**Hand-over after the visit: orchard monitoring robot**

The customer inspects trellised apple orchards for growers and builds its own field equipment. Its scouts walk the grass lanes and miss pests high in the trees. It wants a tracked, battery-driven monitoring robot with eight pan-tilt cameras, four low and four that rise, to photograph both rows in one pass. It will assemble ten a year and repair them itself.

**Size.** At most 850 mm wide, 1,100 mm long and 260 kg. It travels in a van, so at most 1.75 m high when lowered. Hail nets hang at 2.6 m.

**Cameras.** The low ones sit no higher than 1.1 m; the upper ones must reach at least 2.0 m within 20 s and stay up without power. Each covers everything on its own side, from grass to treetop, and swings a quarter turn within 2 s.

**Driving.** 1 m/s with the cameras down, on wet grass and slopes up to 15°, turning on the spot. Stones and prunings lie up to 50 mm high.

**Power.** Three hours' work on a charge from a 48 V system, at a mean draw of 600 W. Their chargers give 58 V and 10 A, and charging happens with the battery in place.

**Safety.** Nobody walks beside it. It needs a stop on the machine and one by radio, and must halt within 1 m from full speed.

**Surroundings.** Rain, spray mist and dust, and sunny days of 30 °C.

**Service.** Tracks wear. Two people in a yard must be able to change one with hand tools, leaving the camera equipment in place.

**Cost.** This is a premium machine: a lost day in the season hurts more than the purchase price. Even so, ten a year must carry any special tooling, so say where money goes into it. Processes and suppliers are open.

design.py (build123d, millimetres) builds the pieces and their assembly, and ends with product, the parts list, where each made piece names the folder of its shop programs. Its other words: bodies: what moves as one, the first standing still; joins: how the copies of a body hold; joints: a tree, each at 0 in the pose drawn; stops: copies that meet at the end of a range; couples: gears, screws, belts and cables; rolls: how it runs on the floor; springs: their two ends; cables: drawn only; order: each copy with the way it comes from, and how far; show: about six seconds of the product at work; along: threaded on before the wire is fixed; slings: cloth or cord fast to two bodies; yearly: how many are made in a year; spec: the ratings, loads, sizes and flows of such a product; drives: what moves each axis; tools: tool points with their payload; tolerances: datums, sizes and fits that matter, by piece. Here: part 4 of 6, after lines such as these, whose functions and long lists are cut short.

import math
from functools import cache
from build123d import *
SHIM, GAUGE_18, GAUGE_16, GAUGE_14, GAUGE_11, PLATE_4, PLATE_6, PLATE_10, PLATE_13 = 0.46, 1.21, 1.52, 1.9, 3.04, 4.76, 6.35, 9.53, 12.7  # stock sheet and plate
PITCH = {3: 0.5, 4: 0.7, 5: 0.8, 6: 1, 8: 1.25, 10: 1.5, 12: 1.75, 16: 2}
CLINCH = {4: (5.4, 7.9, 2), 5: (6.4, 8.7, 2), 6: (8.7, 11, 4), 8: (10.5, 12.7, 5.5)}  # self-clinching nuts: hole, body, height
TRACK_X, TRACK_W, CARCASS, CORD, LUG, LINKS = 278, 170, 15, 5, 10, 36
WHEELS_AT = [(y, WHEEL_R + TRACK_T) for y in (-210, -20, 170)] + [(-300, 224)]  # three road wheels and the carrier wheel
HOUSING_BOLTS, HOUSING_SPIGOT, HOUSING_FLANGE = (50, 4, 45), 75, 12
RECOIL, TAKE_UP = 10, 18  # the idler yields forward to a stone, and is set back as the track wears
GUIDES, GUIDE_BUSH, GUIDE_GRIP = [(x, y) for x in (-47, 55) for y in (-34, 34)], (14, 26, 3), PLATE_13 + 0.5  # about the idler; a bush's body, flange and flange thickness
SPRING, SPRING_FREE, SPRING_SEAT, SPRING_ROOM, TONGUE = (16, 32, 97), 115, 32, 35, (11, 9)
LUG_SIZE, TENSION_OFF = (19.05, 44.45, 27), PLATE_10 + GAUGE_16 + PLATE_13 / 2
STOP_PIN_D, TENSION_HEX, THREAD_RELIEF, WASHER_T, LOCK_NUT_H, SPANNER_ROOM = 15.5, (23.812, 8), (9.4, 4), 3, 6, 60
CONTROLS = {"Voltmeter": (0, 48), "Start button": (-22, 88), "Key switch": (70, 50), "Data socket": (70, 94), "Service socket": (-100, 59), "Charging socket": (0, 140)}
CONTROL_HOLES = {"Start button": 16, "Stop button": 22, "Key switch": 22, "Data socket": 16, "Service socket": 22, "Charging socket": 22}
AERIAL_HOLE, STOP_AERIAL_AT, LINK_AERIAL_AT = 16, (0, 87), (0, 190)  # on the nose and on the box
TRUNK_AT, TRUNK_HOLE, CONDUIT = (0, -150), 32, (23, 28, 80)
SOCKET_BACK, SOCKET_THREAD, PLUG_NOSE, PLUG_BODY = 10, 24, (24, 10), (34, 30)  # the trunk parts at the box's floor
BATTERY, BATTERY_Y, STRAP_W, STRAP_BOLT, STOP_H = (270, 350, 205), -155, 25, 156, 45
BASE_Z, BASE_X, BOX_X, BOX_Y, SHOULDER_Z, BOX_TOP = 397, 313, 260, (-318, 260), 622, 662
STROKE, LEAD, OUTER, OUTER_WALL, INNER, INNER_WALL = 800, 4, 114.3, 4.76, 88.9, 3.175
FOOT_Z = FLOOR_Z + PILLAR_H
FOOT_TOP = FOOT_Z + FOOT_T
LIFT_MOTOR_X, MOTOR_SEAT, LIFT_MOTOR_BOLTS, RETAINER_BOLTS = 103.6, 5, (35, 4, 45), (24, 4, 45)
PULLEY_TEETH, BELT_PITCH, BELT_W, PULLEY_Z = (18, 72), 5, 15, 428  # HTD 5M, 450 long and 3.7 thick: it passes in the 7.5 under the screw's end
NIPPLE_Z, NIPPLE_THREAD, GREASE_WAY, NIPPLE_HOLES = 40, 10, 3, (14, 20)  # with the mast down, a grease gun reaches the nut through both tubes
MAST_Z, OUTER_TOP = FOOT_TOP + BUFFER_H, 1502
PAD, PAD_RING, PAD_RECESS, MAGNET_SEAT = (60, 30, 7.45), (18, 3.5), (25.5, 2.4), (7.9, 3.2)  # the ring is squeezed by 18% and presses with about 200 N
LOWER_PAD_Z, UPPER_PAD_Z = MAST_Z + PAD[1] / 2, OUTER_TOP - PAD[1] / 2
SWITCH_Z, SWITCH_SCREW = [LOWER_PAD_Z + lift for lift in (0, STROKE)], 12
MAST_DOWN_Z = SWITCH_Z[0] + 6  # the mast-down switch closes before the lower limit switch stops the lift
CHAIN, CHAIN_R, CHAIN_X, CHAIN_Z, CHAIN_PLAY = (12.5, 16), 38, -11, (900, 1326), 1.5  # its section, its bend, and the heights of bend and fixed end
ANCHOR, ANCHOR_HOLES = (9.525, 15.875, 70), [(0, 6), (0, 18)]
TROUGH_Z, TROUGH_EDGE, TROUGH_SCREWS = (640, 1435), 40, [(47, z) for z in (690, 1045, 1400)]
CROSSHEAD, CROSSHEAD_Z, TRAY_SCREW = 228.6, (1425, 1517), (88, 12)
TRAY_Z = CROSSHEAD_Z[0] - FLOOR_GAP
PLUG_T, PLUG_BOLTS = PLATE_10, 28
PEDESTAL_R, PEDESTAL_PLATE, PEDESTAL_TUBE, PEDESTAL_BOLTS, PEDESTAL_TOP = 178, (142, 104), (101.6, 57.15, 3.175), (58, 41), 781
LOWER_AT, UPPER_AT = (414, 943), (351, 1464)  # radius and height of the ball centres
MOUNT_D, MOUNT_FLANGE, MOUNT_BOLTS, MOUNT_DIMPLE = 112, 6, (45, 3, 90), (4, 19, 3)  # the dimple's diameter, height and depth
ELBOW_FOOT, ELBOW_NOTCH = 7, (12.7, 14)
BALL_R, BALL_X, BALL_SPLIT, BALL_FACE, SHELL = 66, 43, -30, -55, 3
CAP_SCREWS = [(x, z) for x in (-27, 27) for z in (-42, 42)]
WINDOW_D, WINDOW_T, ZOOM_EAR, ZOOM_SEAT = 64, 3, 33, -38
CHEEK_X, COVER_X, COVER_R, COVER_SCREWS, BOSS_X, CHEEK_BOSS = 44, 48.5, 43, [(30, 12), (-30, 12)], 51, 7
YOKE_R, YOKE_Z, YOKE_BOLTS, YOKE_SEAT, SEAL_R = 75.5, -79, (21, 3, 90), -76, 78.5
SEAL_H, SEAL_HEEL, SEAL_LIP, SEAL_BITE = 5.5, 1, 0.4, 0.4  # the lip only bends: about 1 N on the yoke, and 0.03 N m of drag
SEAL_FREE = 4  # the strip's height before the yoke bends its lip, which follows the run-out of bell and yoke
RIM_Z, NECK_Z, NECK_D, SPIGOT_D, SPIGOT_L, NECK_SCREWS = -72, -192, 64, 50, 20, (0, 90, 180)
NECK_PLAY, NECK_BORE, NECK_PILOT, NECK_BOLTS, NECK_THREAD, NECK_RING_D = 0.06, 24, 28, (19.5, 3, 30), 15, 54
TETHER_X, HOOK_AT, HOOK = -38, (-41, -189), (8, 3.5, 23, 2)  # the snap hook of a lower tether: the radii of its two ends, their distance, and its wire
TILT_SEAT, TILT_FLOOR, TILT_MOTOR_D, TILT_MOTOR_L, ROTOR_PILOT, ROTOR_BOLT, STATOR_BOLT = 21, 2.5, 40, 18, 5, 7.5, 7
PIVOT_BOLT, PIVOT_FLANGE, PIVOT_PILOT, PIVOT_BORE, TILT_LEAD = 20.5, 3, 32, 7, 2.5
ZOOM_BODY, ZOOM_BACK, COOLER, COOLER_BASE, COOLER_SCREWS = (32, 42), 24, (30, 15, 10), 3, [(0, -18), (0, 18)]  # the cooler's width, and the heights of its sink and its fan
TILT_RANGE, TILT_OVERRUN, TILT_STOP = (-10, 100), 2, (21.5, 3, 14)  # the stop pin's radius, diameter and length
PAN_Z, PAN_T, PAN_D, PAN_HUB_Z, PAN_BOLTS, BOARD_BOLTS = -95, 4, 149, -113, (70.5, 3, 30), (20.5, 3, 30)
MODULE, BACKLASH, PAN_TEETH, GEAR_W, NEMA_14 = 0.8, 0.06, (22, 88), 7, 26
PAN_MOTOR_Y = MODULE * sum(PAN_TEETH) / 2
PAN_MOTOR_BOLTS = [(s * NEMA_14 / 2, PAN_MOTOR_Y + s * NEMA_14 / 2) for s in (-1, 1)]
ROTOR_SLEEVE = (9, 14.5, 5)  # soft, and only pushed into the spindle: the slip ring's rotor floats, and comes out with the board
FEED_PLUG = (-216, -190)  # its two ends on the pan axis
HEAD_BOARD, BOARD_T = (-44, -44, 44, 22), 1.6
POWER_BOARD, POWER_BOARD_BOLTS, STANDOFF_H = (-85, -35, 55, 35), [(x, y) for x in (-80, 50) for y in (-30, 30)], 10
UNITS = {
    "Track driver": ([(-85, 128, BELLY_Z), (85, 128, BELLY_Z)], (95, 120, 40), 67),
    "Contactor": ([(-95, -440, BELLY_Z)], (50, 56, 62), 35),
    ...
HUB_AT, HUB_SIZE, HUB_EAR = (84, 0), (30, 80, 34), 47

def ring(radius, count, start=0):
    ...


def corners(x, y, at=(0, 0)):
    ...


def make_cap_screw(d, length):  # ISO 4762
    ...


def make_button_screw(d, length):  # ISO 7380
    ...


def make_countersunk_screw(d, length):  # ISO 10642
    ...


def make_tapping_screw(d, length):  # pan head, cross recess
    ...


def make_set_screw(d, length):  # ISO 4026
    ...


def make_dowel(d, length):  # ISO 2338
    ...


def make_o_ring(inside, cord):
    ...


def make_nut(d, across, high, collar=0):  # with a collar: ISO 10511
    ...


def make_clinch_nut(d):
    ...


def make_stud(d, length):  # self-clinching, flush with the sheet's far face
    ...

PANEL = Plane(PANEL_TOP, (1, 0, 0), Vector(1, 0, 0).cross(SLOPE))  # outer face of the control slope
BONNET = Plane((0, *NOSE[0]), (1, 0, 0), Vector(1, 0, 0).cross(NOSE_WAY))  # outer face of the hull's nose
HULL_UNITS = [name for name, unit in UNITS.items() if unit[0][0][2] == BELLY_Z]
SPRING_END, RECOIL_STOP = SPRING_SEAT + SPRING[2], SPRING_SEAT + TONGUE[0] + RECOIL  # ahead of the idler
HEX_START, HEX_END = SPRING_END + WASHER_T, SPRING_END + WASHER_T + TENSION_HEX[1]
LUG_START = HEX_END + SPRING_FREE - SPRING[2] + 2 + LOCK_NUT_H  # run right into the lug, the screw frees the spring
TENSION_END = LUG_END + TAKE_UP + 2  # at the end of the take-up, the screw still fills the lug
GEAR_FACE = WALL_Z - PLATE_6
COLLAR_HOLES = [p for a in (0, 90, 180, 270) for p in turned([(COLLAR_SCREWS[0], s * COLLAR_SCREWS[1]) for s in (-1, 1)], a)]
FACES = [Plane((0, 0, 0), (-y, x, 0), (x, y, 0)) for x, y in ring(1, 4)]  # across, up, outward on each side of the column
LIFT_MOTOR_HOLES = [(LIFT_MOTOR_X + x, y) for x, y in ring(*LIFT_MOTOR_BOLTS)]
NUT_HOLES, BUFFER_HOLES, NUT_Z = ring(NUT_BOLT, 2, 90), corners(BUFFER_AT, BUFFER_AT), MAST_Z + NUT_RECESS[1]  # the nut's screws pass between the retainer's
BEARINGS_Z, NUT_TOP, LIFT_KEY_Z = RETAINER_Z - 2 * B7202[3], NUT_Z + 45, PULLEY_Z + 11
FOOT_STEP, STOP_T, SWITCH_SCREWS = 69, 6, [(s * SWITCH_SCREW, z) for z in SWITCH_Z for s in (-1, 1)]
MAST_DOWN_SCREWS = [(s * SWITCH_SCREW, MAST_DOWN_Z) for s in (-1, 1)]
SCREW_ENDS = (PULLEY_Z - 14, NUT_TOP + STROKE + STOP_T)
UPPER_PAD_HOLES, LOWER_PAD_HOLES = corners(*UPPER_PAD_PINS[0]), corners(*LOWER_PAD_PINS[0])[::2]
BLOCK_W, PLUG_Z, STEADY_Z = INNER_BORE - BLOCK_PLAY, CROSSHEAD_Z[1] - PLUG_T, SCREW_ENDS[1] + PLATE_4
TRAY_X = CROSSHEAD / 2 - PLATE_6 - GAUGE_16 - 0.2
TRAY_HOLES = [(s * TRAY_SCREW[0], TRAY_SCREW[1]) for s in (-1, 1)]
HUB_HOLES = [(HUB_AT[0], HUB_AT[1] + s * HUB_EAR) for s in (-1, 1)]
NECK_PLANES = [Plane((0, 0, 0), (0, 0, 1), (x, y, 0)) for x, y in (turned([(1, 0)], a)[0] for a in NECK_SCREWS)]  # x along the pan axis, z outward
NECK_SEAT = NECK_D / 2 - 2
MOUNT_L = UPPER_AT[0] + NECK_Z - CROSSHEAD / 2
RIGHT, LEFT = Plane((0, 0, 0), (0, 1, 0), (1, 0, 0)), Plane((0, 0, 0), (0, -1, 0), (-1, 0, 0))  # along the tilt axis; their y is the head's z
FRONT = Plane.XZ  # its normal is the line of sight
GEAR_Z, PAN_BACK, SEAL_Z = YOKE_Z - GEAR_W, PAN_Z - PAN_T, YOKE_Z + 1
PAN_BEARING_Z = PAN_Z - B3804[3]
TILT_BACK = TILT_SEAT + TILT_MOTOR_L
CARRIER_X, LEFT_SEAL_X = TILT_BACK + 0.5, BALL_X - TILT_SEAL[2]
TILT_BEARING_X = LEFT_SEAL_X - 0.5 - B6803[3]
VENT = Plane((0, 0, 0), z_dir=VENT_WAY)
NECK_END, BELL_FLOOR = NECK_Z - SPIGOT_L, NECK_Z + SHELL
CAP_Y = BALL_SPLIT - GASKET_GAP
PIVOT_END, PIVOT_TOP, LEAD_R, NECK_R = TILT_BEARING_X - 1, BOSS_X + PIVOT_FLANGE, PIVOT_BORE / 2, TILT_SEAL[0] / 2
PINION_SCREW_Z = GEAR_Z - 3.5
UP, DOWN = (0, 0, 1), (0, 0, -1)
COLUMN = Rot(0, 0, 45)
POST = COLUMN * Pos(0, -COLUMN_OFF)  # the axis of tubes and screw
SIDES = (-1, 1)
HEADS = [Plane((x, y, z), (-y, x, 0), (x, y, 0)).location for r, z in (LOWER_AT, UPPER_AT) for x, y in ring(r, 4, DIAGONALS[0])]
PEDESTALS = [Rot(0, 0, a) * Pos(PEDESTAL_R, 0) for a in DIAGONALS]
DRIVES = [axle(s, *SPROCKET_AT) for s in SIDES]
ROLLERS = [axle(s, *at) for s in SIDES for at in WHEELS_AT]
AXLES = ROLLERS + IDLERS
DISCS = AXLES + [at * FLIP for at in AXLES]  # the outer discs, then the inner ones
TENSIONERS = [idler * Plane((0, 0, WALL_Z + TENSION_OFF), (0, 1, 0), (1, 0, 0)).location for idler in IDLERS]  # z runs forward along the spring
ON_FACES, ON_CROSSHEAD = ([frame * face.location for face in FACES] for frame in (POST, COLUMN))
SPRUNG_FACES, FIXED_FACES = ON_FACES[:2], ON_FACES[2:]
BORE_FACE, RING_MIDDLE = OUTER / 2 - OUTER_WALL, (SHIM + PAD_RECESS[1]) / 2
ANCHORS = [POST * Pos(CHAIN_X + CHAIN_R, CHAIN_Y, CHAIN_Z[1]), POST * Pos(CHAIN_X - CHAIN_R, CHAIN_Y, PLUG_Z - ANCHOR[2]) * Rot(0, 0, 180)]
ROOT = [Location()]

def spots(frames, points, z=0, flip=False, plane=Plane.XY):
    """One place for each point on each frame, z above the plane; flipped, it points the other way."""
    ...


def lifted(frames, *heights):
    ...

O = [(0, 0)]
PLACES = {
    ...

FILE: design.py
    "Lead screw": [POST], "Lead nut": [POST],
    "Screw key": [POST * Pos(3.5, 0, LIFT_KEY_Z)],
    "Screw pulley": lifted([POST], PULLEY_Z),
    "Pulley nut": spots([POST], O, PULLEY_Z, True),
    "Upper buffer": lifted([POST], NUT_TOP + STROKE), "Stop washer": lifted([POST], SCREW_ENDS[1]),
    "Screw steady": lifted([POST], STEADY_Z + (GUIDE_GRIP - PLATE_13) / 2), "Buffer screw": lifted([POST], STEADY_Z + GUIDE_GRIP + GUIDE_BUSH[2]),
    "Lift motor": spots([POST], [(LIFT_MOTOR_X, 0)], FOOT_Z + MOTOR_SEAT), "Lift motor shaft": spots([POST], [(LIFT_MOTOR_X, 0)], FOOT_Z + MOTOR_SEAT),
    "Lift motor screw": spots([POST], LIFT_MOTOR_HOLES, FOOT_Z + MOTOR_SEAT + 7), "Motor nut plate": spots([POST], [(LIFT_MOTOR_X, 0)], FOOT_Z, True),
    "Motor pulley": spots([POST], [(LIFT_MOTOR_X, 0)], PULLEY_Z - 1),
    "Pulley set screw": [POST * Pos(LIFT_MOTOR_X, 0, PULLEY_Z - 1) * FACES[2].location * Pos(0, BELT_W + 7, 11)],
    "Lift belt": lifted([POST], PULLEY_Z + 0.5),
    "Column flange": lifted([POST], FOOT_TOP), "Outer tube": lifted([POST], FOOT_TOP),
    "Upper pad": spots(ON_FACES, [(0, UPPER_PAD_Z)], BORE_FACE - SHIM, True),
    "Pad shim": spots(FIXED_FACES, [(0, UPPER_PAD_Z)], BORE_FACE - SHIM) + spots(FIXED_FACES, [(0, LOWER_PAD_Z)], INNER / 2),
    "Pad ring": spots(SPRUNG_FACES, [(0, UPPER_PAD_Z)], BORE_FACE - RING_MIDDLE) + spots(SPRUNG_FACES, [(0, LOWER_PAD_Z)], INNER / 2 + RING_MIDDLE),
    "Upper pad screw": spots(ON_FACES, [(x, UPPER_PAD_Z + z) for x, z in UPPER_PAD_HOLES], OUTER / 2),
    "Limit switch": spots(FIXED_FACES[:1], [(0, z) for z in SWITCH_Z], OUTER / 2),
    "Mast-down switch": spots(FIXED_FACES[1:], [(0, MAST_DOWN_Z)], OUTER / 2),
    "Switch screw": spots(FIXED_FACES[:1], SWITCH_SCREWS, OUTER / 2 + 3) + spots(FIXED_FACES[1:], MAST_DOWN_SCREWS, OUTER / 2 + 3),
    "Grease nipple": spots(ON_FACES[1:2], [(0, MAST_Z + NIPPLE_Z)], BLOCK_W / 2),
    "Nut block": lifted([POST], MAST_Z), "Inner tube": lifted([POST], MAST_Z),
    "Nut screw": spots([POST], NUT_HOLES, NUT_Z - 10, True),
    "Lower pad": spots(ON_FACES, [(0, LOWER_PAD_Z)], INNER / 2 + SHIM),
    "Lower pad screw": spots(ON_FACES, [(x, LOWER_PAD_Z + z) for x, z in LOWER_PAD_HOLES], INNER / 2),
    "Magnet": spots(FIXED_FACES, [(0, LOWER_PAD_Z)], INNER / 2 + SHIM + PAD_RECESS[1] + MAGNET_SEAT[1] - 3),
    "Top plug": lifted([POST], PLUG_Z),
    "Chain anchor": ANCHORS, "Chain end": ANCHORS, "Chain screw": spots(ANCHORS, ANCHOR_HOLES, 2 - CHAIN[0] / 2, plane=Plane.YZ),
    "Chain trough": [POST], "Trough screw": [at for s, face in zip((1, -1), ON_FACES[::2]) for at in spots([face], [(s * y, z) for y, z in TROUGH_SCREWS], OUTER / 2 + GAUGE_18)],
    "Feed grommet": spots(ON_CROSSHEAD, [(0, UPPER_AT[1])], CROSSHEAD / 2),
    "Collar": lifted([COLUMN], BOX_TOP),
    "Collar screw": spots([COLUMN], COLLAR_HOLES, BOX_TOP + PLATE_6),
    "Bellows": lifted([COLUMN], BOX_TOP + PLATE_6),
    "Tray": lifted([COLUMN], TRAY_Z), "Crosshead floor": lifted([COLUMN], TRAY_Z - GAUGE_14), "Crosshead gasket": lifted([COLUMN], TRAY_Z),
    "Crosshead": lifted([COLUMN], CROSSHEAD_Z[0]), "Crosshead lid": lifted([COLUMN], CROSSHEAD_Z[1]),
    "Tray shim": spots(ON_CROSSHEAD, [(0, CROSSHEAD_Z[0] + TRAY_SCREW[1])], TRAY_X),
    "Tray screw": spots(ON_CROSSHEAD, [(x, CROSSHEAD_Z[0] + z) for x, z in TRAY_HOLES], CROSSHEAD / 2),
    "Tray nut": spots(ON_CROSSHEAD, [(x, CROSSHEAD_Z[0] + z) for x, z in TRAY_HOLES], TRAY_X - GAUGE_11, True),
    "Lid screw": spots([COLUMN], corners(PLUG_BOLTS, PLUG_BOLTS), CROSSHEAD_Z[1] + PLATE_6),
    "Antenna": lifted([COLUMN], CROSSHEAD_Z[1] + PLATE_6), "Antenna nut": spots([COLUMN], O, CROSSHEAD_Z[1], True),
    "Mast hub": spots([COLUMN], [HUB_AT], CROSSHEAD_Z[1], True),
    "Hub screw": spots([COLUMN], HUB_HOLES, CROSSHEAD_Z[1] - 3, True),

    "Pedestal foot": lifted(PEDESTALS, BOX_TOP), "Pedestal tube": lifted(PEDESTALS, BOX_TOP + PLATE_6), "Pedestal top": lifted(PEDESTALS, PEDESTAL_TOP - PLATE_10),
    "Pedestal bolt": spots(PEDESTALS, corners(*PEDESTAL_BOLTS), BOX_TOP + PLATE_6),
    "Elbow": lifted(PEDESTALS, PEDESTAL_TOP),
    "Elbow bolt": spots(PEDESTALS, corners(*PEDESTAL_BOLTS), PEDESTAL_TOP + ELBOW_FOOT),

    "Upper mount": lifted(HEADS[4:], NECK_Z - MOUNT_L),
    "Mount bolt": spots(HEADS[4:], ring(*MOUNT_BOLTS), NECK_Z - MOUNT_L + MOUNT_FLANGE),
    "Neck screw": [head * plane.location * Pos(NECK_Z - SPIGOT_L / 2, 0, NECK_SEAT) for head in HEADS for plane in NECK_PLANES],
    "Neck": HEADS, "Neck ring": lifted(HEADS, BELL_FLOOR), "Bell screw": spots(HEADS, ring(*NECK_BOLTS), BELL_FLOOR + GAUGE_11),
    "Feed plug": lifted(HEADS, FEED_PLUG[0]),

    **{name: HEADS for name in ("Bell", "Pan plate", "Pan spindle", "Slip ring", "Slip ring rotor", "Yoke", "Ball shell", "Ball cap", "Zoom block", "Tilt stator", "Tilt rotor")},
    "Pan seal": lifted(HEADS, SEAL_Z), "Rotor sleeve": lifted(HEADS, GEAR_Z + 2 - ROTOR_SLEEVE[2]),
    "Pan plate screw": spots(HEADS, ring(*PAN_BOLTS), PAN_Z),
    "Pan bearing inner": lifted(HEADS, PAN_BEARING_Z), "Pan bearing outer": lifted(HEADS, PAN_BEARING_Z),
    "Pan retainer": lifted(HEADS, PAN_Z), "Pan retainer screw": spots(HEADS, ring(*BOARD_BOLTS), PAN_Z + GAUGE_16),
    "Pan circlip": lifted(HEADS, PAN_BEARING_Z - 1.25),
    "Pan motor": spots(HEADS, [(0, PAN_MOTOR_Y)], PAN_BACK),
    "Pan motor shaft": spots(HEADS, [(0, PAN_MOTOR_Y)], PAN_BACK),
    "Pan motor screw": spots(HEADS, PAN_MOTOR_BOLTS, PAN_Z),
    "Pan pinion": spots(HEADS, [(0, PAN_MOTOR_Y)]),
    "Pinion set screw": spots(HEADS, [(PAN_MOTOR_Y, PINION_SCREW_Z)], 6, plane=RIGHT),
    "Head board": [head * Pos(0, 0, PAN_HUB_Z) * Rot(0, 180, 0) for head in HEADS],
    "Head board screw": spots(HEADS, ring(*BOARD_BOLTS), PAN_HUB_Z - BOARD_T, True),
    "Yoke screw": spots(HEADS, ring(*YOKE_BOLTS), YOKE_SEAT),
    "Cheek cover": [head * Rot(0, 0, a) for head in HEADS for a in (0, 180)],
    "Cover screw": [at for head in HEADS for side in (RIGHT, LEFT) for at in spots([head], COVER_SCREWS, PIVOT_TOP, plane=side)],
    "Stator screw": spots(HEADS, [(s * STATOR_BOLT, 0) for s in SIDES], PIVOT_TOP, plane=RIGHT),
    "Rotor screw": spots(HEADS, [(0, s * ROTOR_BOLT) for s in SIDES], TILT_SEAT - TILT_FLOOR, True, RIGHT),
    "Tilt pivot": spots(HEADS, O, plane=LEFT), "Motor mount": spots(HEADS, O, plane=RIGHT),
    "Lead bush": [head * side.location * Pos(0, 0, PIVOT_TOP) for head in HEADS for side in (RIGHT, LEFT)],
    "Pivot screw": [at for head in HEADS for side in (RIGHT, LEFT) for at in spots([head], [(s * PIVOT_BOLT, 0) for s in SIDES], PIVOT_TOP, plane=side)],
    "Tilt bearing inner": spots(HEADS, O, TILT_BEARING_X, plane=LEFT), "Tilt bearing outer": spots(HEADS, O, TILT_BEARING_X, plane=LEFT),
    "Seal carrier": spots(HEADS, O, CARRIER_X, plane=RIGHT),
    "Tilt seal": [head * side.location * Pos(0, 0, x) for head in HEADS for side, x in ((RIGHT, CARRIER_X), (LEFT, LEFT_SEAL_X))],
    "Tilt stop pin": spots(HEADS, [(0, TILT_STOP[0])], PIVOT_TOP - TILT_STOP[2], plane=LEFT),
    "Vent patch": spots(HEADS, O, BALL_R - SHELL, plane=VENT),
    "Ball gasket": spots(HEADS, O, -BALL_SPLIT, plane=FRONT),
    "Cap screw": spots(HEADS, CAP_SCREWS, 4 - CAP_Y, plane=FRONT),
    "Window": spots(HEADS, O, -BALL_FACE - WINDOW_T, plane=FRONT),
    "Zoom screw": spots(HEADS, [(0, s * ZOOM_EAR) for s in SIDES], -ZOOM_SEAT - 2, True, FRONT),
    "Camera cooler": spots(HEADS, O, -ZOOM_BACK, True, FRONT), "Cooler screw": spots(HEADS, COOLER_SCREWS, -ZOOM_BACK - COOLER_BASE, True, FRONT),
    "Tilt plug": spots(HEADS, O, plane=RIGHT), "Camera plug": spots(HEADS, O, plane=LEFT),
    "Tether hook": spots(HEADS[:4], [HOOK_AT], TETHER_X, plane=RIGHT),
}

# ---------------------------------------------------------------- what each piece is
# Machine screws without a lock nut have a nylon locking patch, which their standard names leave out
# Deck, panels, hood, collar, pedestals, elbows, mounts, necks, tilt pivots, motor mounts, cheek covers and the screws through yokes and lid are bedded on non-setting sealant, which is no piece here
STEEL, S355, C45, ALU, ALU_SHEET, POM = "mild steel S235", "structural steel S355", "steel C45", "aluminium 6061-T6", "aluminium 5052-H32", "acetal (POM)"
BLACK, WHITE, SATIN, BRIGHT, ANODISED, ZINC, PLASTIC = "#1c1d1f paint", "white paint", "#23262c paint", "aluminium", "anodised aluminium", "zinc steel", "black plastic"
MADE = {
    "Hull side": (S355, BLACK), "Belly": (STEEL, BLACK), "Rear frame": (STEEL, BLACK), "Rear panel": (STEEL, WHITE), "Front panel": (STEEL, WHITE), "Deck": (STEEL, WHITE),
    "Fender trim": ("PA12", "#2c3036 plastic"), "Edge guard": ("PA12", "#d0403c paint"), "Deck rail": ("aluminium 6063-T6", "#6a7180 paint"), "Battery strap": (STEEL, ZINC),
    "Road wheel": (POM, PLASTIC), "Idler wheel": (POM, PLASTIC), "Wheel axle": ("alloy steel 42CrMo4", ZINC), "Idler axle": ("alloy steel 42CrMo4", ZINC), "Wheel hub": (ALU, "black anodised aluminium"),
    "Tension lug": (STEEL, BLACK), "Bearing housing": (ALU, "black anodised aluminium"), "Sprocket shaft": ("alloy steel 42CrMo4", ZINC), "Sprocket": (C45, BLACK),
    "Box support": (STEEL, BLACK), "Base plate": (ALU, BLACK), "Box hood": (ALU_SHEET, BLACK), "Box end": (ALU_SHEET, BLACK), "Top doubler": (ALU, BLACK), "Gusset": (ALU_SHEET, BLACK),
    "Louvre panel": (ALU_SHEET, BLACK), "Handle": ("stainless steel 304", "stainless steel"), "Fan bracket": (ALU_SHEET, BRIGHT), "Power board": ("FR4", "green plastic"),
    "Foot pillar": (ALU, BRIGHT), "Foot plate": (ALU, BRIGHT), "Bearing retainer": (STEEL, ZINC), "Column flange": (ALU, ANODISED), "Outer tube": (ALU, ANODISED), "Inner tube": (ALU, ANODISED),
    "Upper pad": (POM, "white plastic"), "Lower pad": (POM, "white plastic"), "Nut block": (ALU, BRIGHT), "Top plug": (ALU, ANODISED),
    "Collar": (ALU, BLACK), "Tray": (ALU_SHEET, BLACK), "Crosshead": (ALU, SATIN), "Crosshead lid": (ALU, SATIN),
    "Pedestal foot": (ALU, BLACK), "Pedestal tube": (ALU, BLACK), "Pedestal top": (ALU, BLACK), "Elbow": ("aluminium A356", WHITE), "Upper mount": (ALU, WHITE),
    "Bell": ("PA12", WHITE), "Yoke": ("PA12", SATIN), "Cheek cover": ("PA12", SATIN), "Ball shell": ("PA12", SATIN), "Ball cap": ("PA12", SATIN),
    "Ball gasket": ("foam", "black foam"), "Window": ("acrylic", "clear"), "Tilt pivot": (ALU, ANODISED), "Motor mount": (ALU, ANODISED), "Pan plate": (ALU, BRIGHT), "Pan spindle": (ALU, BRIGHT),
    "Pan pinion": ("brass C360", "brass"), "Head board": ("FR4", "green plastic"),
    "Deck lug": (STEEL, BLACK), "Support post": (ALU, "black anodised aluminium"), "Stop washer": (STEEL, ZINC), "Pad shim": ("stainless steel 304", "stainless steel"), "Pan retainer": ("stainless steel 304", "stainless steel"),
    "Track frame": (S355, BLACK), "Battery stop": (STEEL, BLACK), "Meter gasket": ("foam", "black foam"), "Idler slide": (S355, ZINC), "Guide bush": ("stainless steel 304", "stainless steel"),
    "Handle plate": (ALU, BLACK), "Motor nut plate": (STEEL, ZINC), "Screw steady": (POM, "white plastic"), "Chain anchor": (ALU, ANODISED), "Chain trough": (ALU_SHEET, BRIGHT),
    "Tray shim": (ALU_SHEET, BRIGHT), "Seal carrier": (ALU, "black anodised aluminium"),
    "Inner idler wheel": (POM, PLASTIC), "Wear plate": ("stainless steel 304", "stainless steel"), "Tension screw": ("alloy steel 42CrMo4", ZINC), "Left skirt": (STEEL, WHITE), "Right skirt": (STEEL, WHITE),
    "Belly rib": (S355, BLACK), "Unit foot": (ALU, BRIGHT), "Crosshead floor": (ALU_SHEET, BLACK), "Crosshead gasket": ("foam", "black foam"), "Neck": (ALU, ANODISED), "Neck ring": (ALU, BRIGHT),
}
STANDARD = {
    "Panel screw": "ISO7380 M4x8", "Deck screw": "ISO7380 M5x8", "Skirt screw": "ISO7380 M5x8", "Trim screw": "TAPPING 3.9x13", "Rail bolt": "ISO4762 M6x20",
    "Panel nut": "CLINCH M4", "Deck nut": "CLINCH M5", "Skirt nut": "CLINCH M5", "Rail nut": "CLINCH M6", "Louvre nut": "CLINCH M5", "Tray nut": "CLINCH M4", "Fan nut": "CLINCH M4",
    "Strap stud": "STUD M6x16", "Strap nut": "ISO10511 M6", "Unit stud": "STUD M4x12", "Unit nut": "ISO10511 M4", "Post bolt": "ISO7380 M8x35",
    "Axle nut": "ISO10511 M16", "Axle washer": "ISO7089 M16", "Disc screw": "ISO7380 M6x30", "Idler screw": "ISO10642 M8x25", "Guide screw": "ISO7380 M8x25",
    "Tension nut": "ISO4035 M12", "Tension washer": "ISO7089 M16", "Housing bolt": "ISO4762 M8x30", "Sprocket bolt": "ISO4762 M8x25",
    "Support bolt": "ISO7380 M8x16", "Slot bolt": "ISO7380 M8x12", "Base bolt": "ISO7380 M8x20", "Flange bolt": "ISO4762 M8x12",
    "Louvre screw": "ISO7380 M5x8", "Handle screw": "ISO4762 M6x20", "Fan screw": "ISO4762 M4x30", "Filter screw": "ISO4762 M4x16", "Box unit screw": "ISO4762 M4x16", "Power board screw": "ISO4762 M3x6",
    "Foot bolt": "ISO4762 M8x90", "Foot dowel": "ISO2338 6x16", "Retainer screw": "ISO4762 M4x10", "Pulley nut": "ISO10511 M10", "Buffer screw": "ISO4762 M8x35", "Lift motor screw": "ISO4762 M5x16",
    "Pulley set screw": "ISO4026 M4x4", "Upper pad screw": "ISO7380 M4x8", "Switch screw": "ISO7380 M3x6", "Nut screw": "ISO4762 M5x20", "Lower pad screw": "ISO4762 M5x12", "Magnet": "MAGNET 8x3",
    "Pad ring": f"ORING {PAD_RING[0]}x{PAD_RING[1]}", "Chain screw": "ISO7380 M3x10", "Trough screw": "ISO7380 M4x6",
    "Collar screw": "ISO4762 M5x16", "Tray screw": "ISO7380 M4x16", "Lid screw": "ISO7380 M6x16", "Hub screw": "ISO4762 M4x8", "Antenna nut": "ISO4035 M12",
    "Pedestal bolt": "ISO4762 M8x20", "Elbow bolt": "ISO4762 M8x16", "Mount bolt": "ISO4762 M6x12", "Neck screw": "ISO7380 M4x16", "Bell screw": "ISO4762 M4x16",
    "Pan plate screw": "TAPPING 2.9x13", "Pan motor screw": "ISO4762 M3x8", "Pinion set screw": "ISO4026 M3x4", "Head board screw": "ISO4762 M3x8", "Yoke screw": "ISO4762 M3x8",
    "Cover screw": "TAPPING 2.9x9.5", "Stator screw": "ISO4762 M3x20", "Rotor screw": "ISO7380 M3x6", "Pivot screw": "TAPPING 2.9x9.5", "Cap screw": "TAPPING 2.9x13", "Zoom screw": "TAPPING 2.9x9.5",
    "Pan retainer screw": "ISO7380 M3x6", "Cooler screw": "ISO4762 M3x8", "Tilt stop pin": "ISO2338 3x14",
}


def make_standard(name):
    """The screw, stud, pin, ring or nut that STANDARD names."""
    norm, size = STANDARD[name].split()
    sizes = [float(v) for v in size.lstrip("M").split("x")]
    nuts = {("ISO10511", 16): (24, 14.8, 4.8), ("ISO10511", 10): (16, 8.4, 3), ("ISO10511", 6): (10, 5.2, 1.8), ("ISO10511", 4): (7, 3.2, 1.8), ("ISO4035", 12): (18, LOCK_NUT_H)}
    if (norm, sizes[0]) in nuts:
        return make_nut(sizes[0], *nuts[norm, sizes[0]])
    return {"ISO4762": make_cap_screw, "ISO7380": make_button_screw, "ISO10642": make_countersunk_screw, "ISO4026": make_set_screw, "TAPPING": make_tapping_screw,
            "ISO2338": make_dowel, "ORING": make_o_ring, "CLINCH": make_clinch_nut, "STUD": make_stud}[norm](*sizes)


def bought(what, material, finish, grams, *threads):
    return {"bought": what, "material": material, "finish": finish, "grams": grams, **({"threads": list(threads)} if threads else {})}


def thread(d, start, end, male=False, pitch=None):
    return {"male": male, "d": d, "pitch": pitch or PITCH[d], "from": list(start), "to": list(end)}


def control(name, what, finish, grams):
    return bought(what, "PA6", finish, grams, thread(CONTROL_HOLES[name], (0, 0, 0), (0, 0, -14), True, 1))


def aerial(what):
    return bought(what, "TPU", PLASTIC, 45, thread(AERIAL_HOLE, (0, 0, 0), (0, 0, -14), True, 1))


GEARMOTOR = "right-angle gearmotor: brushless servo 48 V 750 W 3000 rpm with encoder and 3.2 N m brake, gearbox 30:1, hollow shaft 25"
LIFT_MOTOR = "servo motor 48 V 200 W 0.64 N m 3000 rpm, 60 mm flange, with encoder and 1.3 N m brake"
PAN_MOTOR = "NEMA 14 stepper motor 0.15 N m 0.6 A with absolute multi-turn encoder"
TILT_MOTOR = "brushless gimbal motor 40 x 18, 24 V 0.1 N m, with magnetic encoder"
SCREW_SET, SLIP_RING = "lead screw Tr20x4 with bronze flange nut, ends and grease hole machined", "capsule slip ring 18 ways 2 A, board mounting"
TRUNK_WAYS = "IP67, 4 ways of 25 A and 22 signal ways, shielded"
BOUGHT = {
    "Voltmeter": bought("potted panel voltmeter 0-100 V, IP67, 51 x 32, snap-in", "ABS", PLASTIC, 25),
    "Start button": control("Start button", "push button switch 16 mm, IP67, 48 V 2 A", "stainless steel", 15),
    "Stop button": control("Stop button", "emergency stop button 22 mm, IP67, latching, two break contacts 48 V 3 A", "#e0303c plastic", 45),
    "Key switch": control("Key switch", "key switch 22 mm, IP67, 48 V 3 A", "chrome", 55),
    "Data socket": control("Data socket", "CAN socket 16 mm, 4 pins, with cap", PLASTIC, 20),
    "Service socket": control("Service socket", "Ethernet service socket 22 mm, with cap", PLASTIC, 30),
    "Charging socket": control("Charging socket", "charging socket 22 mm, 58 V 15 A, with cap", PLASTIC, 45),
    "Lock ring 16": bought("lock ring M16x1", "brass", "nickel", 3, thread(16, (0, 0, 0), (0, 0, 4), pitch=1)),
    "Lock ring 22": bought("lock ring M22x1", "brass", "nickel", 8, thread(22, (0, 0, 0), (0, 0, 4), pitch=1)),
    "Fender buffer": bought("self-adhesive rubber buffer 56 x 14 x 10", "rubber", "black rubber", 9),
    "Rail cap": bought("end cap for a 40 x 19 slot rail", "PA6", PLASTIC, 5),
    "Slot nut": bought("slot nut M8, slot 8", "steel", ZINC, 16, thread(8, (0, 0, 0), (0, 0, -6.5))),
    "Deck grommet": bought("cable grommet 32 x 2", "rubber", "black rubber", 6),
    "Trunk socket": bought(f"bulkhead socket M32, {TRUNK_WAYS}", "PA6", PLASTIC, 55, thread(TRUNK_HOLE, (0, 0, 0), (0, 0, SOCKET_THREAD), True, 1.5)),
    "Trunk plug": bought(f"keyed push-pull plug, {TRUNK_WAYS}", "PA6", PLASTIC, 50),
    "Lock ring 32": bought("lock ring M32x1.5", "brass", "nickel", 14, thread(TRUNK_HOLE, (0, 0, 0), (0, 0, 5), pitch=1.5)),
    "Box drain": bought("enclosure drain M12 with insect mesh", "PA6", PLASTIC, 3, thread(12, (0, 0, 0), (0, 0, -9), True)),
    "Drain valve": bought("snap-in duckbill drain valve for a 12 mm hole", "rubber EPDM", "black rubber", 1),
    "Stop aerial": aerial("whip aerial 868 MHz, IP67, with M16 bulkhead foot"), "Link aerial": aerial("whip aerial 2.4 and 5 GHz, IP67, with M16 bulkhead foot"),
    "Support nut": bought("self-clinching nut M8", "steel", ZINC, 4, thread(8, (0, 0, -0.9), (0, 0, CLINCH[8][2]))),
    "Conduit": bought("cable conduit 23 x 28, 80 long", "PA6", PLASTIC, 9),
    "Feed grommet": bought("cable grommet 24 x 6", "rubber", "black rubber", 4),
    "Battery": bought("lithium iron phosphate battery 48 V 50 Ah with protection board (BMS) and thermistor", "aluminium", "#2f5f9e paint", 22000),
    "Battery pad": bought("self-adhesive EPDM foam strip 25 x 10, 250 long", "foam", "black foam", 10),
    "Battery rest": bought("self-adhesive rubber pad 50 x 12 x 3, 70 Shore A", "rubber EPDM", "black rubber", 2),
    "Track driver": bought("servo driver 48 V 20 A, 50 A peak, CAN, with safe torque off and safe brake output", "aluminium", "black anodised aluminium", 650),
    "Contactor": bought("DC contactor 48 V 100 A with mirror contact, coil 48 V with suppressor diode", "PA6", PLASTIC, 350),
    "Precharge unit": bought("precharge unit 48 V: relay 5 A and resistor 22 ohm 25 W", "aluminium", BRIGHT, 90),
    "Brake chopper": bought("brake chopper 60 V with resistor 3 ohm, 200 W, 1200 W peak", "aluminium", "black anodised aluminium", 450),
    "Fuse box": bought("fuse box 80 V with minus bar: main fuse 60 A, branch fuses 15 A and 10 A, charging fuse 15 A with blocking diode", "PA6", "#b0282c plastic", 220),
    "Drive controller": bought("drive controller 48 V with off-delay safety relay, key-switched 10 A output, inertial unit and radio stop receiver that trips 0.3 s after losing its signal", "ABS", "grey plastic", 280),
    "Computer": bought("fanless recording computer 24 V 60 W with 2 TB drive and Wi-Fi", "aluminium", "black anodised aluminium", 1900),
    "Ethernet switch": bought("Ethernet switch, 8 ports, passive PoE 24 V with a 1 A fuse a port, supply terminal 5 A", "steel", "#3a4a60 paint", 520),
    "Converter": bought("DC converter 48 V to 24 V 15 A", "aluminium", BRIGHT, 600),
    "Lift driver": bought("servo driver 48 V 8 A, 20 A peak, CAN, with safe torque off, safe brake output and limit inputs", "aluminium", "black anodised aluminium", 350),
    "Mast hub": bought("Ethernet switch, 6 ports, passive PoE 24 V with a 1 A fuse a port, supply terminal 5 A", "ABS", "grey plastic", 60),
    "Rubber track": bought("rubber track 170 x 60 x 36 with steel cords and cores", "rubber", "#404246 rubber", 10500),
    "Wheel bearing inner": bought("ball bearing 6204-2RS C3, 20 x 47 x 14", "steel", "steel", 35), "Wheel bearing outer": bought("ball bearing 6204-2RS C3, 20 x 47 x 14", "steel", "steel", 70),
    "Wheel seal": bought("double-lip shaft seal 26 x 47 x 7", "rubber NBR", "black rubber", 14), "Hub cap": bought("rubber-covered end cover 47 x 4", "rubber NBR", "black rubber", 14),
    "Wheel circlip": bought("circlip DIN 471 20 x 1.2, phosphated", "spring steel", "blackened steel", 1),
    "Recoil spring": bought(f"die spring ISO 10243 yellow, {SPRING[1]} x {SPRING[0]}, free length {SPRING_FREE}, 140 N/mm", "spring steel", "#d8b020 paint", 330),
    "Gearmotor": bought(GEARMOTOR, "aluminium", "#30343a paint", 7400, *[thread(8, (x, y, GEAR_FACE), (x, y, GEAR_FACE - 18)) for x, y in ring(*HOUSING_BOLTS)]),
    "Gearmotor output": bought(GEARMOTOR, "steel", "steel", 600),
    "Drive bearing inner": bought("ball bearing 6206-2RS C4, 30 x 62 x 16", "steel", "steel", 65), "Drive bearing outer": bought("ball bearing 6206-2RS C4, 30 x 62 x 16", "steel", "steel", 135),
    "Shaft seal": bought("double-lip shaft seal 35 x 62 x 7", "rubber NBR", "black rubber", 25),
    "Shaft circlip": bought("circlip DIN 471 30 x 1.5", "spring steel", "blackened steel", 3),
    "Drive key": bought("parallel key DIN 6885 A 8 x 7 x 50", "steel", "steel", 21),
    "Fan": bought("fan 80 x 25, 24 V 2 W, with filter", "PBT", PLASTIC, 85),
    "Outlet filter": bought("outlet filter 80 x 80 x 10 with water-repellent mat, IP54", "ABS", PLASTIC, 20),
    "Standoff": bought("hexagon standoff M3 x 10, male and female", "brass", "brass", 2, thread(3, (0, 0, 0), (0, 0, -6), True), thread(3, (0, 0, STANDOFF_H), (0, 0, STANDOFF_H - 7))),
    "Screw bearing inner": bought("angular contact ball bearing 7202, 15 x 35 x 11", "steel", "steel", 15), "Screw bearing outer": bought("angular contact ball bearing 7202, 15 x 35 x 11", "steel", "steel", 30),
    "Lower buffer": bought("rubber buffer 20 x 10 with M6 stud", "rubber", "black rubber", 10, thread(6, (0, 0, 0), (0, 0, -12), True)),
    "Upper buffer": bought("polyurethane buffer ring 21 x 32 x 6", "TPU", "#c8a030 plastic", 6),
    "Lead screw": bought(SCREW_SET, "steel", "steel", 1850, thread(8, (0, 0, SCREW_ENDS[1]), (0, 0, SCREW_ENDS[1] - 20)), thread(10, (0, 0, PULLEY_Z + 1), (0, 0, SCREW_ENDS[0]), True)),
    "Lead nut": bought(SCREW_SET, "bronze", "bronze", 260),
    "Screw key": bought("parallel key DIN 6885 A 4 x 4 x 16", "steel", "steel", 2),
    "Screw pulley": bought("timing pulley HTD 5M, 72 teeth, bore 12 with keyway", "aluminium", BRIGHT, 430),
    "Motor pulley": bought("timing pulley HTD 5M, 18 teeth, bore 14 with keyway", "aluminium", BRIGHT, 28, thread(4, (-7, 0, BELT_W + 7), (-12, 0, BELT_W + 7))),
    "Lift belt": bought("timing belt HTD 450-5M-15", "rubber", "black rubber", 28),
    "Lift motor": bought(LIFT_MOTOR, "aluminium", "#30343a paint", 1340), "Lift motor shaft": bought(LIFT_MOTOR, "steel", "steel", 60),
    "Limit switch": bought("magnetic limit switch 24 V, normally closed", "PA6", PLASTIC, 6),
    "Mast-down switch": bought("magnetic safety switch 24 V, two normally open contacts", "PA6", PLASTIC, 6),
    "Grease nipple": bought("grease nipple DIN 71412 A M6", "steel", ZINC, 3, thread(6, (0, 0, 0), (0, 0, -5.5), True)),
    "Chain end": bought("end bracket of an energy chain 12.5 x 16, bend radius 38, 1060 long", "PA6", PLASTIC, 5),
    "Bellows": bought("pleated bellows 186 x 186, 54 folds, 180 to 1600 long, with two guide frames, coated polyester fabric", "fabric", "#17191d fabric", 1340),
    "Antenna": bought("satellite antenna with receiver and Ethernet, 48 mm, with M12 stud", "ABS", PLASTIC, 70, thread(12, (0, 0, 0), (0, 0, -15), True)),
    "Pan seal": bought(f"self-adhesive lip sealing strip {SEAL_H} wide, free height {SEAL_FREE}, lip {SEAL_LIP}, slip-coated", "silicone", "dark grey rubber", 4),
    "Rotor sleeve": bought("silicone sponge tube 9 x 14.5, 5 long", "foam", "dark grey foam", 0.3),
    "Tilt seal": bought("springless low-friction lip seal 20 x 26 x 4", "rubber NBR", "black rubber", 1.8),
    "Tilt bearing inner": bought("ball bearing 6803-2RS, 17 x 26 x 5", "steel", "steel", 3), "Tilt bearing outer": bought("ball bearing 6803-2RS, 17 x 26 x 5", "steel", "steel", 5),
    "Vent patch": bought("self-adhesive vent patch 7.6, membrane on a polyester carrier", "PET", PLASTIC, 0.1),
    "Pan bearing inner": bought("double row ball bearing 3804-2RS, 20 x 32 x 10", "steel", "steel", 8), "Pan bearing outer": bought("double row ball bearing 3804-2RS, 20 x 32 x 10", "steel", "steel", 17),
    "Pan circlip": bought("circlip DIN 471 20 x 1.2", "spring steel", "blackened steel", 1),
    "Pan motor": bought(PAN_MOTOR, "steel", "blackened steel", 144, *[thread(3, (x, y, 0), (x, y, -5)) for x, y in corners(NEMA_14 / 2, NEMA_14 / 2)]),
    "Pan motor shaft": bought(PAN_MOTOR, "steel", "steel", 6),
    "Slip ring": bought(SLIP_RING, "PBT", PLASTIC, 8), "Slip ring rotor": bought(SLIP_RING, "PBT", PLASTIC, 3),
    "Tilt stator": bought(TILT_MOTOR, "aluminium", "black anodised aluminium", 50, *[thread(3, (TILT_BACK - 1, s * STATOR_BOLT, 0), (TILT_BACK - 8, s * STATOR_BOLT, 0)) for s in SIDES]),
    "Tilt rotor": bought(TILT_MOTOR, "steel", "blackened steel", 35, *[thread(3, (TILT_SEAT, 0, s * ROTOR_BOLT), (TILT_SEAT + 5.1, 0, s * ROTOR_BOLT)) for s in SIDES]),
    "Lead bush": bought("slit cable sealing bush for a 2.5 lead in a 7 bore", "silicone", "black rubber", 0.4),
    "Feed plug": bought("in-line plug and socket, 8 ways, keyed and latched", "PA6", PLASTIC, 4),
    "Tilt plug": bought("round micro plug 6 mm, 6 ways, keyed", "PA6", PLASTIC, 0.6),
    "Camera plug": bought("round in-line micro plug and socket 6 mm, 8 ways, keyed and latched", "PA6", PLASTIC, 1),
    "Zoom block": bought("zoom camera block 4 MP 10x in a metal case, for -30 to 70 C, with Ethernet, serial pan-tilt port and a cooler's outlet, 24 V 4 W", "aluminium", "black anodised aluminium", 160,
                         *[thread(3, (x, ZOOM_BACK, z), (x, ZOOM_BACK - 7, z)) for x, z in COOLER_SCREWS]),
    "Camera cooler": bought("heat sink 30 x 42 x 15 with fan 30 x 10, 5 V 0.4 W", "aluminium", "black anodised aluminium", 26),
    "Tether hook": bought("wire snap hook 2 x 36", "stainless steel 304", "stainless steel", 2),
}
PIECES = {**{name: {"folder": name.lower().replace(" ", "_"), "material": material, "finish": finish} for name, (material, finish) in MADE.items()},
          **{name: {"bought": what, **({"finish": "stainless steel"} if what[:3] in ("ISO", "TAP") else {})} for name, what in STANDARD.items()}, **BOUGHT}
PIECES["Shaft circlip"]["flexible"] = True
PIECES["Tension screw"]["threads"] = [thread(12, (0, 0, TENSION_END), (0, 0, HEX_END + THREAD_RELIEF[1]), True)]
PIECES["Tension lug"]["threads"] = [thread(12, *[(s * LUG_SIZE[0] / 2, 0, TENSION_OFF) for s in SIDES])]


def copies(name, shape=None):
    shape = shape or make_standard(name)
    return [at * shape for at in PLACES[name]]


def names(*pieces, part=0, of=1):
    """The copies of these pieces that belong to one of so many like units."""
    return [f"{piece}-{k + 1}" for piece in pieces for k in range(len(PLACES[piece])) if k * of // len(PLACES[piece]) == part]


def place_of(copy):
    piece, _, number = copy.rpartition("-")
    return PLACES[piece][int(number) - 1]


def point(frame, *at):
    return [round(v, 3) for v in (frame * Pos(*at)).position]


def way(frame, along=UP):
    return [round(v, 6) + 0.0 for v in (frame * Pos(*along)).position - frame.position]


def put(parts, along=UP, travel=40, frame=None):
    """Steps that bring copies in along a direction of their own, or of a frame; those that come the same way go in together."""
    steps = {}
    for copy in parts:
        steps.setdefault(tuple(way(frame or place_of(copy), along)), []).append(copy)
    return [{"put": together, "from": list(direction), "travel": travel} for direction, together in steps.items()]


def led(parts, *moves):
    """A step that brings copies in by several straight moves, listed from their place outward."""
    return [{"put": parts, "path": [[round(v, 3) for v in move] for move in moves]}]


def group(name, *steps):
    return [{"group": name, "steps": [step for some in steps for step in some]}]


def first(*parts):
    return [{"put": list(parts)}]


def bring(name, frame, along, travel):
    return [{"put": ["@" + name], "from": way(frame, along), "travel": travel}]


BODIES, JOINTS, JOINS, COUPLES, DRIVE_LIST, TOOLS, ORDER, WHEEL_STEPS = {"frame": []}, [], [], [], [], [], [], []
WORLD, X, Y, MINUS_X, MINUS_Y = ROOT[0], (1, 0, 0), (0, 1, 0), (-1, 0, 0), (0, -1, 0)


def hinge(name, on, parts, frame, axis, **more):
    BODIES[name] = parts
    JOINTS.append({"name": name, "type": "hinge", "on": on, "moves": name, "at": point(frame, 0, 0, 0), "axis": axis, **more})


def join(kind, a, b):
    """Joins each copy of a to its share of b."""
    JOINS.extend([copy, b[k * len(b) // len(a)], kind] for k, copy in enumerate(a))


# Hull: MIG welded, then coated
join("weld", names("Hull side", "Battery stop", "Belly rib"), names("Belly"))
join("weld", names("Hull side"), names("Rear frame"))
join("weld", names("Belly"), names("Rear frame"))
join("weld", names("Track frame"), names("Hull side"))
join("weld", names("Tension lug"), names("Track frame"))
JOINS += [[lug, f"Hull side-{1 + (place_of(lug).position.X > 0)}", "weld"] for lug in names("Deck lug")] + [[stop, side, "weld"] for stop in names("Battery stop") for side in names("Hull side")]
HULL_NUTS = names("Panel nut", "Deck nut", "Rail nut")
REAR_NUTS, NOSE_NUTS = ([nut for nut in HULL_NUTS if (place_of(nut).position.Y > 0) == ahead] for ahead in (False, True))
join("press", REAR_NUTS, names("Rear frame"))
join("press", NOSE_NUTS + names("Strap stud", "Unit stud"), names("Belly"))
join("snap", names("Drain valve"), names("Belly"))
ORDER += first("Belly-1") + put(NOSE_NUTS, UP, 10) + put(names("Strap stud", "Unit stud"), DOWN, 20) + put(names("Belly rib")) + put(names("Battery stop"), Y, 260)
ORDER += group("rear frame", first("Rear frame-1"), put(REAR_NUTS, UP, 10)) + bring("rear frame", WORLD, MINUS_Y, 250)
for piece in ("Hull side", "Track frame"):
    ORDER += put([f"{piece}-1"], DOWN) + put([f"{piece}-2"])
ORDER += put(names("Deck lug")) + put(names("Tension lug")) + put(names("Drain valve"), UP, 10)

# Running gear; the road wheels are unsprung, and only the idlers yield
SIDE_NAMES, OUTER_DISCS, SPRINGS, STOPS = ("left", "right"), [], [], []
for s, side in enumerate(SIDE_NAMES):
    own, slide, outboard = lambda *pieces: names(*pieces, part=s, of=2), f"{side} recoil", (170 * SIDES[s], 0, 0)
    BODIES[slide] = own("Idler slide", "Idler axle", "Idler screw")
    JOINTS.append({"name": slide, "type": "slide", "on": "frame", "moves": slide, "at": point(TENSIONERS[s], 0, 0, 0), "axis": [0, 1, 0], "range": [0, RECOIL]})
    SPRINGS.append({"copy": own("Recoil spring")[0], "from": ["frame", point(TENSIONERS[s], 0, 0, SPRING_END)], "to": [slide, point(TENSIONERS[s], 0, 0, SPRING_SEAT)]})
    STOPS += [{"joint": slide, "at": 0, "between": [f"Idler wheel-{s + 1}", *own("Rubber track")]}, {"joint": slide, "at": RECOIL, "between": own("Idler slide", "Tension screw")}]
    ORDER += group(f"{side} tensioner", first(*own("Tension screw")), put(own("Tension nut"), UP, 60), *[put([copy], DOWN, SPRING_FREE) for copy in own("Tension washer", "Recoil spring")])
    ORDER += led([f"@{side} tensioner"], (0, LUG_START - TENSION_END - 0.5, 0), outboard) + put(own("Wear plate"))
    ORDER += group(slide, first(*own("Idler slide")), put(own("Idler axle")), put(own("Idler screw"))) + led(["@" + slide], (0, -TONGUE[0] - 1, 0), outboard)
    ORDER += put(names("Guide bush")[len(GUIDES) * s:len(GUIDES) * (s + 1)]) + put(own("Guide screw"))
for k, at in enumerate(AXLES):
    own = lambda *pieces: names(*pieces, part=k, of=len(AXLES))
    idler = k >= len(ROLLERS)
    s = k - len(ROLLERS) if idler else k // len(WHEELS_AT)
    name, carrier = (f"{SIDE_NAMES[s]} idler", f"{SIDE_NAMES[s]} recoil") if idler else (f"{SIDE_NAMES[s]} wheel {k % len(WHEELS_AT) + 1}", "frame")
    discs = names("Idler wheel", "Inner idler wheel", part=s, of=2) if idler else names("Road wheel")[k::len(ROLLERS)]
    outer_screws, inner_screws = (names("Disc screw", part=part, of=len(DISCS)) for part in (k, k + len(AXLES)))
    inner, outer = own("Wheel bearing inner"), own("Wheel bearing outer")
    BODIES[carrier] += inner + own("Wheel circlip")
    hinge(name, carrier, discs + outer + outer_screws + inner_screws + own("Wheel hub", "Wheel seal", "Hub cap"), at, [-1, 0, 0])
    join("press", outer + own("Wheel seal", "Hub cap"), own("Wheel hub"))
    COUPLES.append({"follows": name, "drive": f"{SIDE_NAMES[s]} track", "between": [discs[0], f"Sprocket-{s + 1}"], "belt": f"Rubber track-{s + 1}"})  # the track circulates and is toothed at the sprocket
    if not idler:
        ORDER += put([f"Wheel axle-{k + 1}"]) + [step for piece in ("Axle washer", "Axle nut") for step in led([f"{piece}-{k + 1}"], (-40 * SIDES[s], 0, 0), (0, 0, 260))]
    WHEEL_STEPS += group(name, first(*own("Wheel hub")), put([inner[0], outer[0]], DOWN), put(own("Wheel seal"), DOWN), put([inner[1], outer[1]]), put(discs[1:]), put(inner_screws))
    WHEEL_STEPS += bring(name, at, UP, 150) + [{"put": own("Wheel circlip"), "in_place": "opened"}] + put(own("Hub cap"))
    OUTER_DISCS += put(discs[:1], UP, 70) + put(outer_screws, UP, 70)
ORDER += WHEEL_STEPS
for name in HULL_UNITS:
    ORDER += led(names(name), (0, 0, STOP_H + 5), (0, -100 - UNITS[name][0][0][1], 0), (0, 0, 260))
ORDER += [step for copy in names("Unit nut") for step in led([copy], (0, 0, 75), (0, -100 - place_of(copy).position.Y, 0), (0, 0, 200))]
for s, side in enumerate(SIDE_NAMES):
    own, drive = lambda *pieces: names(*pieces, part=s, of=2), DRIVES[s]
    hinge(f"{side} track", "frame", own("Sprocket", "Sprocket shaft", "Sprocket bolt", "Drive bearing inner", "Shaft circlip", "Drive key", "Gearmotor output"), drive, [-1, 0, 0])
    DRIVE_LIST.append({"joint": f"{side} track", "by": own("Gearmotor", "Gearmotor output"), "rated": 64, "peak": 160, "speed": 600, "brake": True})
    join("press", own("Drive bearing inner", "Drive key"), own("Sprocket shaft"))
    join("press", own("Shaft seal", "Drive bearing outer"), own("Bearing housing"))
    inner, outer = own("Drive bearing inner"), own("Drive bearing outer")
    ORDER += group(f"{side} drive", first(*own("Bearing housing")), put([inner[0], outer[0]], UP, 40), put(own("Shaft seal"), UP, 20), put(own("Sprocket shaft"), UP, 170),
                   put([inner[1], outer[1]], DOWN, 95), put(own("Shaft circlip"), DOWN, 80), put(own("Drive key"), X, 10))
    ORDER += bring(f"{side} drive", drive, UP, 90) + led(own("Gearmotor", "Gearmotor output"), (-75 * SIDES[s], 0, 0), (0, -200, 0), (0, 0, 200))
    # The endless track is hung on its sprocket, and both slide on from the side: the guide horns pass over the bare hubs, and the outer discs follow
    ORDER += put(own("Housing bolt")) + group(f"{side} track", first(*own("Sprocket")), [{"put": own("Rubber track"), "in_place": "wound"}])
    ORDER += bring(f"{side} track", drive, UP, TRACK_W) + put(own("Sprocket bolt"), UP, 110)
ORDER += OUTER_DISCS

# Battery, panels and deck; the battery is charged in place, and comes out once the box is unplugged and lifted off with the deck
SKIRTS = names("Left skirt", "Right skirt")
JOINS.append(["Voltmeter-1", "Rear panel-1", "snap"])
join("glue", names("Fender buffer"), names("Deck"))
join("glue", names("Edge guard"), SKIRTS)  # elastic adhesive
join("press", names("Skirt nut"), SKIRTS)
join("glue", names("Battery pad"), names("Battery strap", "Battery stop"))
join("glue", names("Battery rest"), names("Belly rib"))
FENDER_NUTS, BASE_NUTS = (names("Support nut", part=k, of=2) for k in (0, 1))
join("press", FENDER_NUTS, names("Deck"))
join("press", BASE_NUTS, names("Box support"))
*CONTROL_RINGS, STOP_RING, LINK_RING = names("Lock ring 16")
*PANEL_RINGS, BUTTON_RING = names("Lock ring 22")
join("press", names("Rail cap"), ["Deck rail-1", "Deck rail-2"] * 2)  # the pegs have crush ribs
join("snap", names("Deck grommet"), names("Deck"))
join("press", names("Conduit", "Trunk plug"), names("Trunk socket"))  # without their latches
ORDER += put(names("Battery pad", part=1, of=2), DOWN, 20) + put(names("Battery rest")) + put(names("Battery"), UP, 260)
for strap, pad in zip(names("Battery strap"), names("Battery pad")):
    ORDER += group(f"padded {strap}", first(strap), put([pad], DOWN, 220)) + bring(f"padded {strap}", WORLD, UP, 260)
ORDER += put(names("Strap nut"), UP, 260)
ORDER += group("controls", first("Rear panel-1"), put(names("Meter gasket")), put(names(*CONTROLS)), put(CONTROL_RINGS + PANEL_RINGS)) + bring("controls", PANEL.location, UP, 60)
ORDER += group("nose", first("Front panel-1"), put(names("Stop aerial")), put([STOP_RING])) + bring("nose", BONNET.location, UP, 40) + put(names("Panel screw"))
ORDER += group("deck", first("Deck-1"), put(FENDER_NUTS, UP, 10), put(names("Fender trim"), MINUS_Y, 30, WORLD), put(names("Trim screw")), put(names("Fender buffer")), put(names("Deck grommet")))
ORDER += bring("deck", WORLD, UP, 200) + put(names("Deck screw")) + put(names("Deck rail")) + put(names("Slot nut"), Y, 680, WORLD) + put(names("Rail bolt")) + put(names("Rail cap"), MINUS_Y, 12)
for s, side in enumerate(SIDE_NAMES):
    own = lambda *pieces: names(*pieces, part=s, of=2)
    ORDER += group(f"{side} skirt", first(SKIRTS[s]), put(own("Skirt nut"), UP, 6), put(own("Edge guard"), MINUS_Y, 70))
    ORDER += led([f"@{side} skirt"], (40 * SIDES[s], 0, -40)) + put(own("Skirt screw"))
ORDER += put(names("Support post"))
for k, support in enumerate(names("Box support")):
    ORDER += group(f"support {k + 1}", first(support), put(BASE_NUTS[2 * k:2 * k + 2], UP, 10)) + bring(f"support {k + 1}", WORLD, UP, 60)
ORDER += put(names("Slot bolt", "Post bolt")) + put(names("Support bolt"))
ORDER += put(names("Conduit"), UP, 20) + put(names("Trunk socket")) + group("box floor", first("Base plate-1"), put(names("Box drain"))) + bring("box floor", WORLD, UP, 40)
ORDER += put(names("Base bolt")) + put(names("Lock ring 32")) + put(names("Trunk plug"))

# Lift column
(UPPER_SHIMS, UPPER_RINGS), (LOWER_SHIMS, LOWER_RINGS) = ([names(piece, part=k, of=2) for piece in ("Pad shim", "Pad ring")] for k in (0, 1))
STEADY_BUSH, MAGNET_PADS = names("Guide bush")[-1:], names("Lower pad", part=1, of=2)
BODIES["mast"] = names("Lead nut", "Nut block", "Nut screw", "Inner tube", "Lower pad", "Lower pad screw", "Magnet", "Grease nipple", "Top plug", "Tray", "Crosshead floor", "Crosshead gasket",
                       "Tray shim", "Tray screw", "Crosshead", "Crosshead lid", "Lid screw", "Antenna",
                       "Mast hub", "Hub screw", "Feed grommet", "Upper mount", "Mount bolt", "Tray nut", "Antenna nut") + LOWER_SHIMS + LOWER_RINGS + names("Chain anchor", "Chain end", "Chain screw", part=1, of=2)
JOINTS.append({"name": "lift", "type": "slide", "on": "frame", "moves": "mast", "at": point(POST, 0, 0, MAST_Z), "axis": [0, 0, 1], "range": [0, STROKE]})

hinge("lift screw", "frame", names("Lead screw", "Screw bearing inner", "Screw key", "Screw pulley", "Pulley nut", "Upper buffer", "Stop washer", "Buffer screw") + STEADY_BUSH, POST * Pos(0, 0, FOOT_TOP), [0, 0, 1])
hinge("screw steady", "lift screw", names("Screw steady"), PLACES["Screw steady"][0], [0, 0, 1])
hinge("lift rotor", "frame", names("Lift motor shaft", "Motor pulley", "Pulley set screw"), PLACES["Lift motor"][0], [0, 0, 1])
COUPLES += [{"follows": "lift screw", "drive": "lift", "ratio": -360 / LEAD, "between": ["Lead screw-1", "Lead nut-1"], "unit": True},
            {"follows": "lift rotor", "drive": "lift screw", "between": ["Motor pulley-1", "Screw pulley-1"], "belt": "Lift belt-1"}]
DRIVE_LIST.append({"joint": "lift", "by": names("Lift motor", "Lift motor shaft"), "rated": 1150, "peak": 2900, "speed": 50, "brake": True})
STOPS += [{"joint": "lift", "at": 0, "between": ["Nut block-1", "Lower buffer-1"]}, {"joint": "lift", "at": STROKE, "between": ["Lead nut-1", "Upper buffer-1"]}]
join("weld", names("Column flange", "Top plug", "Crosshead lid", "Chain anchor"), names("Outer tube", "Inner tube", "Crosshead", "Outer tube", "Top plug"))  # TIG
join("press", names("Magnet"), MAGNET_PADS)  # the shim closes its seat
join("glue", names("Upper buffer"), names("Stop washer"))
join("glue", names("Foot pillar"), names("Foot plate"))  # retaining compound on their pilots, so that they travel with the column
join("press", names("Foot dowel"), names("Foot plate"))
join("snap", names("Feed grommet"), names("Crosshead"))
join("press", names("Screw key"), names("Lead screw"))
ORDER += group("inner tube", first("Inner tube-1"), put(names("Top plug")), put(["Chain anchor-2"], MINUS_Y))
ORDER += group("outer tube", first("Outer tube-1"), put(names("Column flange"), DOWN), put(["Chain anchor-1"], Y))
ORDER += group("foot", first("Foot plate-1"), *[put([f"Screw bearing inner-{k}", f"Screw bearing outer-{k}"]) for k in (1, 2)], put(names("Bearing retainer")), put(names("Retainer screw")),
               put(names("Lower buffer", "Foot dowel")))
for pad, magnet in zip(MAGNET_PADS, names("Magnet")):
    ORDER += group(f"magnetic {pad}", first(pad), put([magnet], DOWN))
ORDER += group("upper stop", first("Stop washer-1"), put(names("Upper buffer"), DOWN))
ORDER += group("lift motor", first(*names("Lift motor", "Lift motor shaft")), put(names("Motor pulley"), DOWN), put(names("Pulley set screw")))
for pad, spring_ring in zip(names("Upper pad"), UPPER_RINGS):
    ORDER += group(f"sprung {pad}", first(pad), put([spring_ring]))
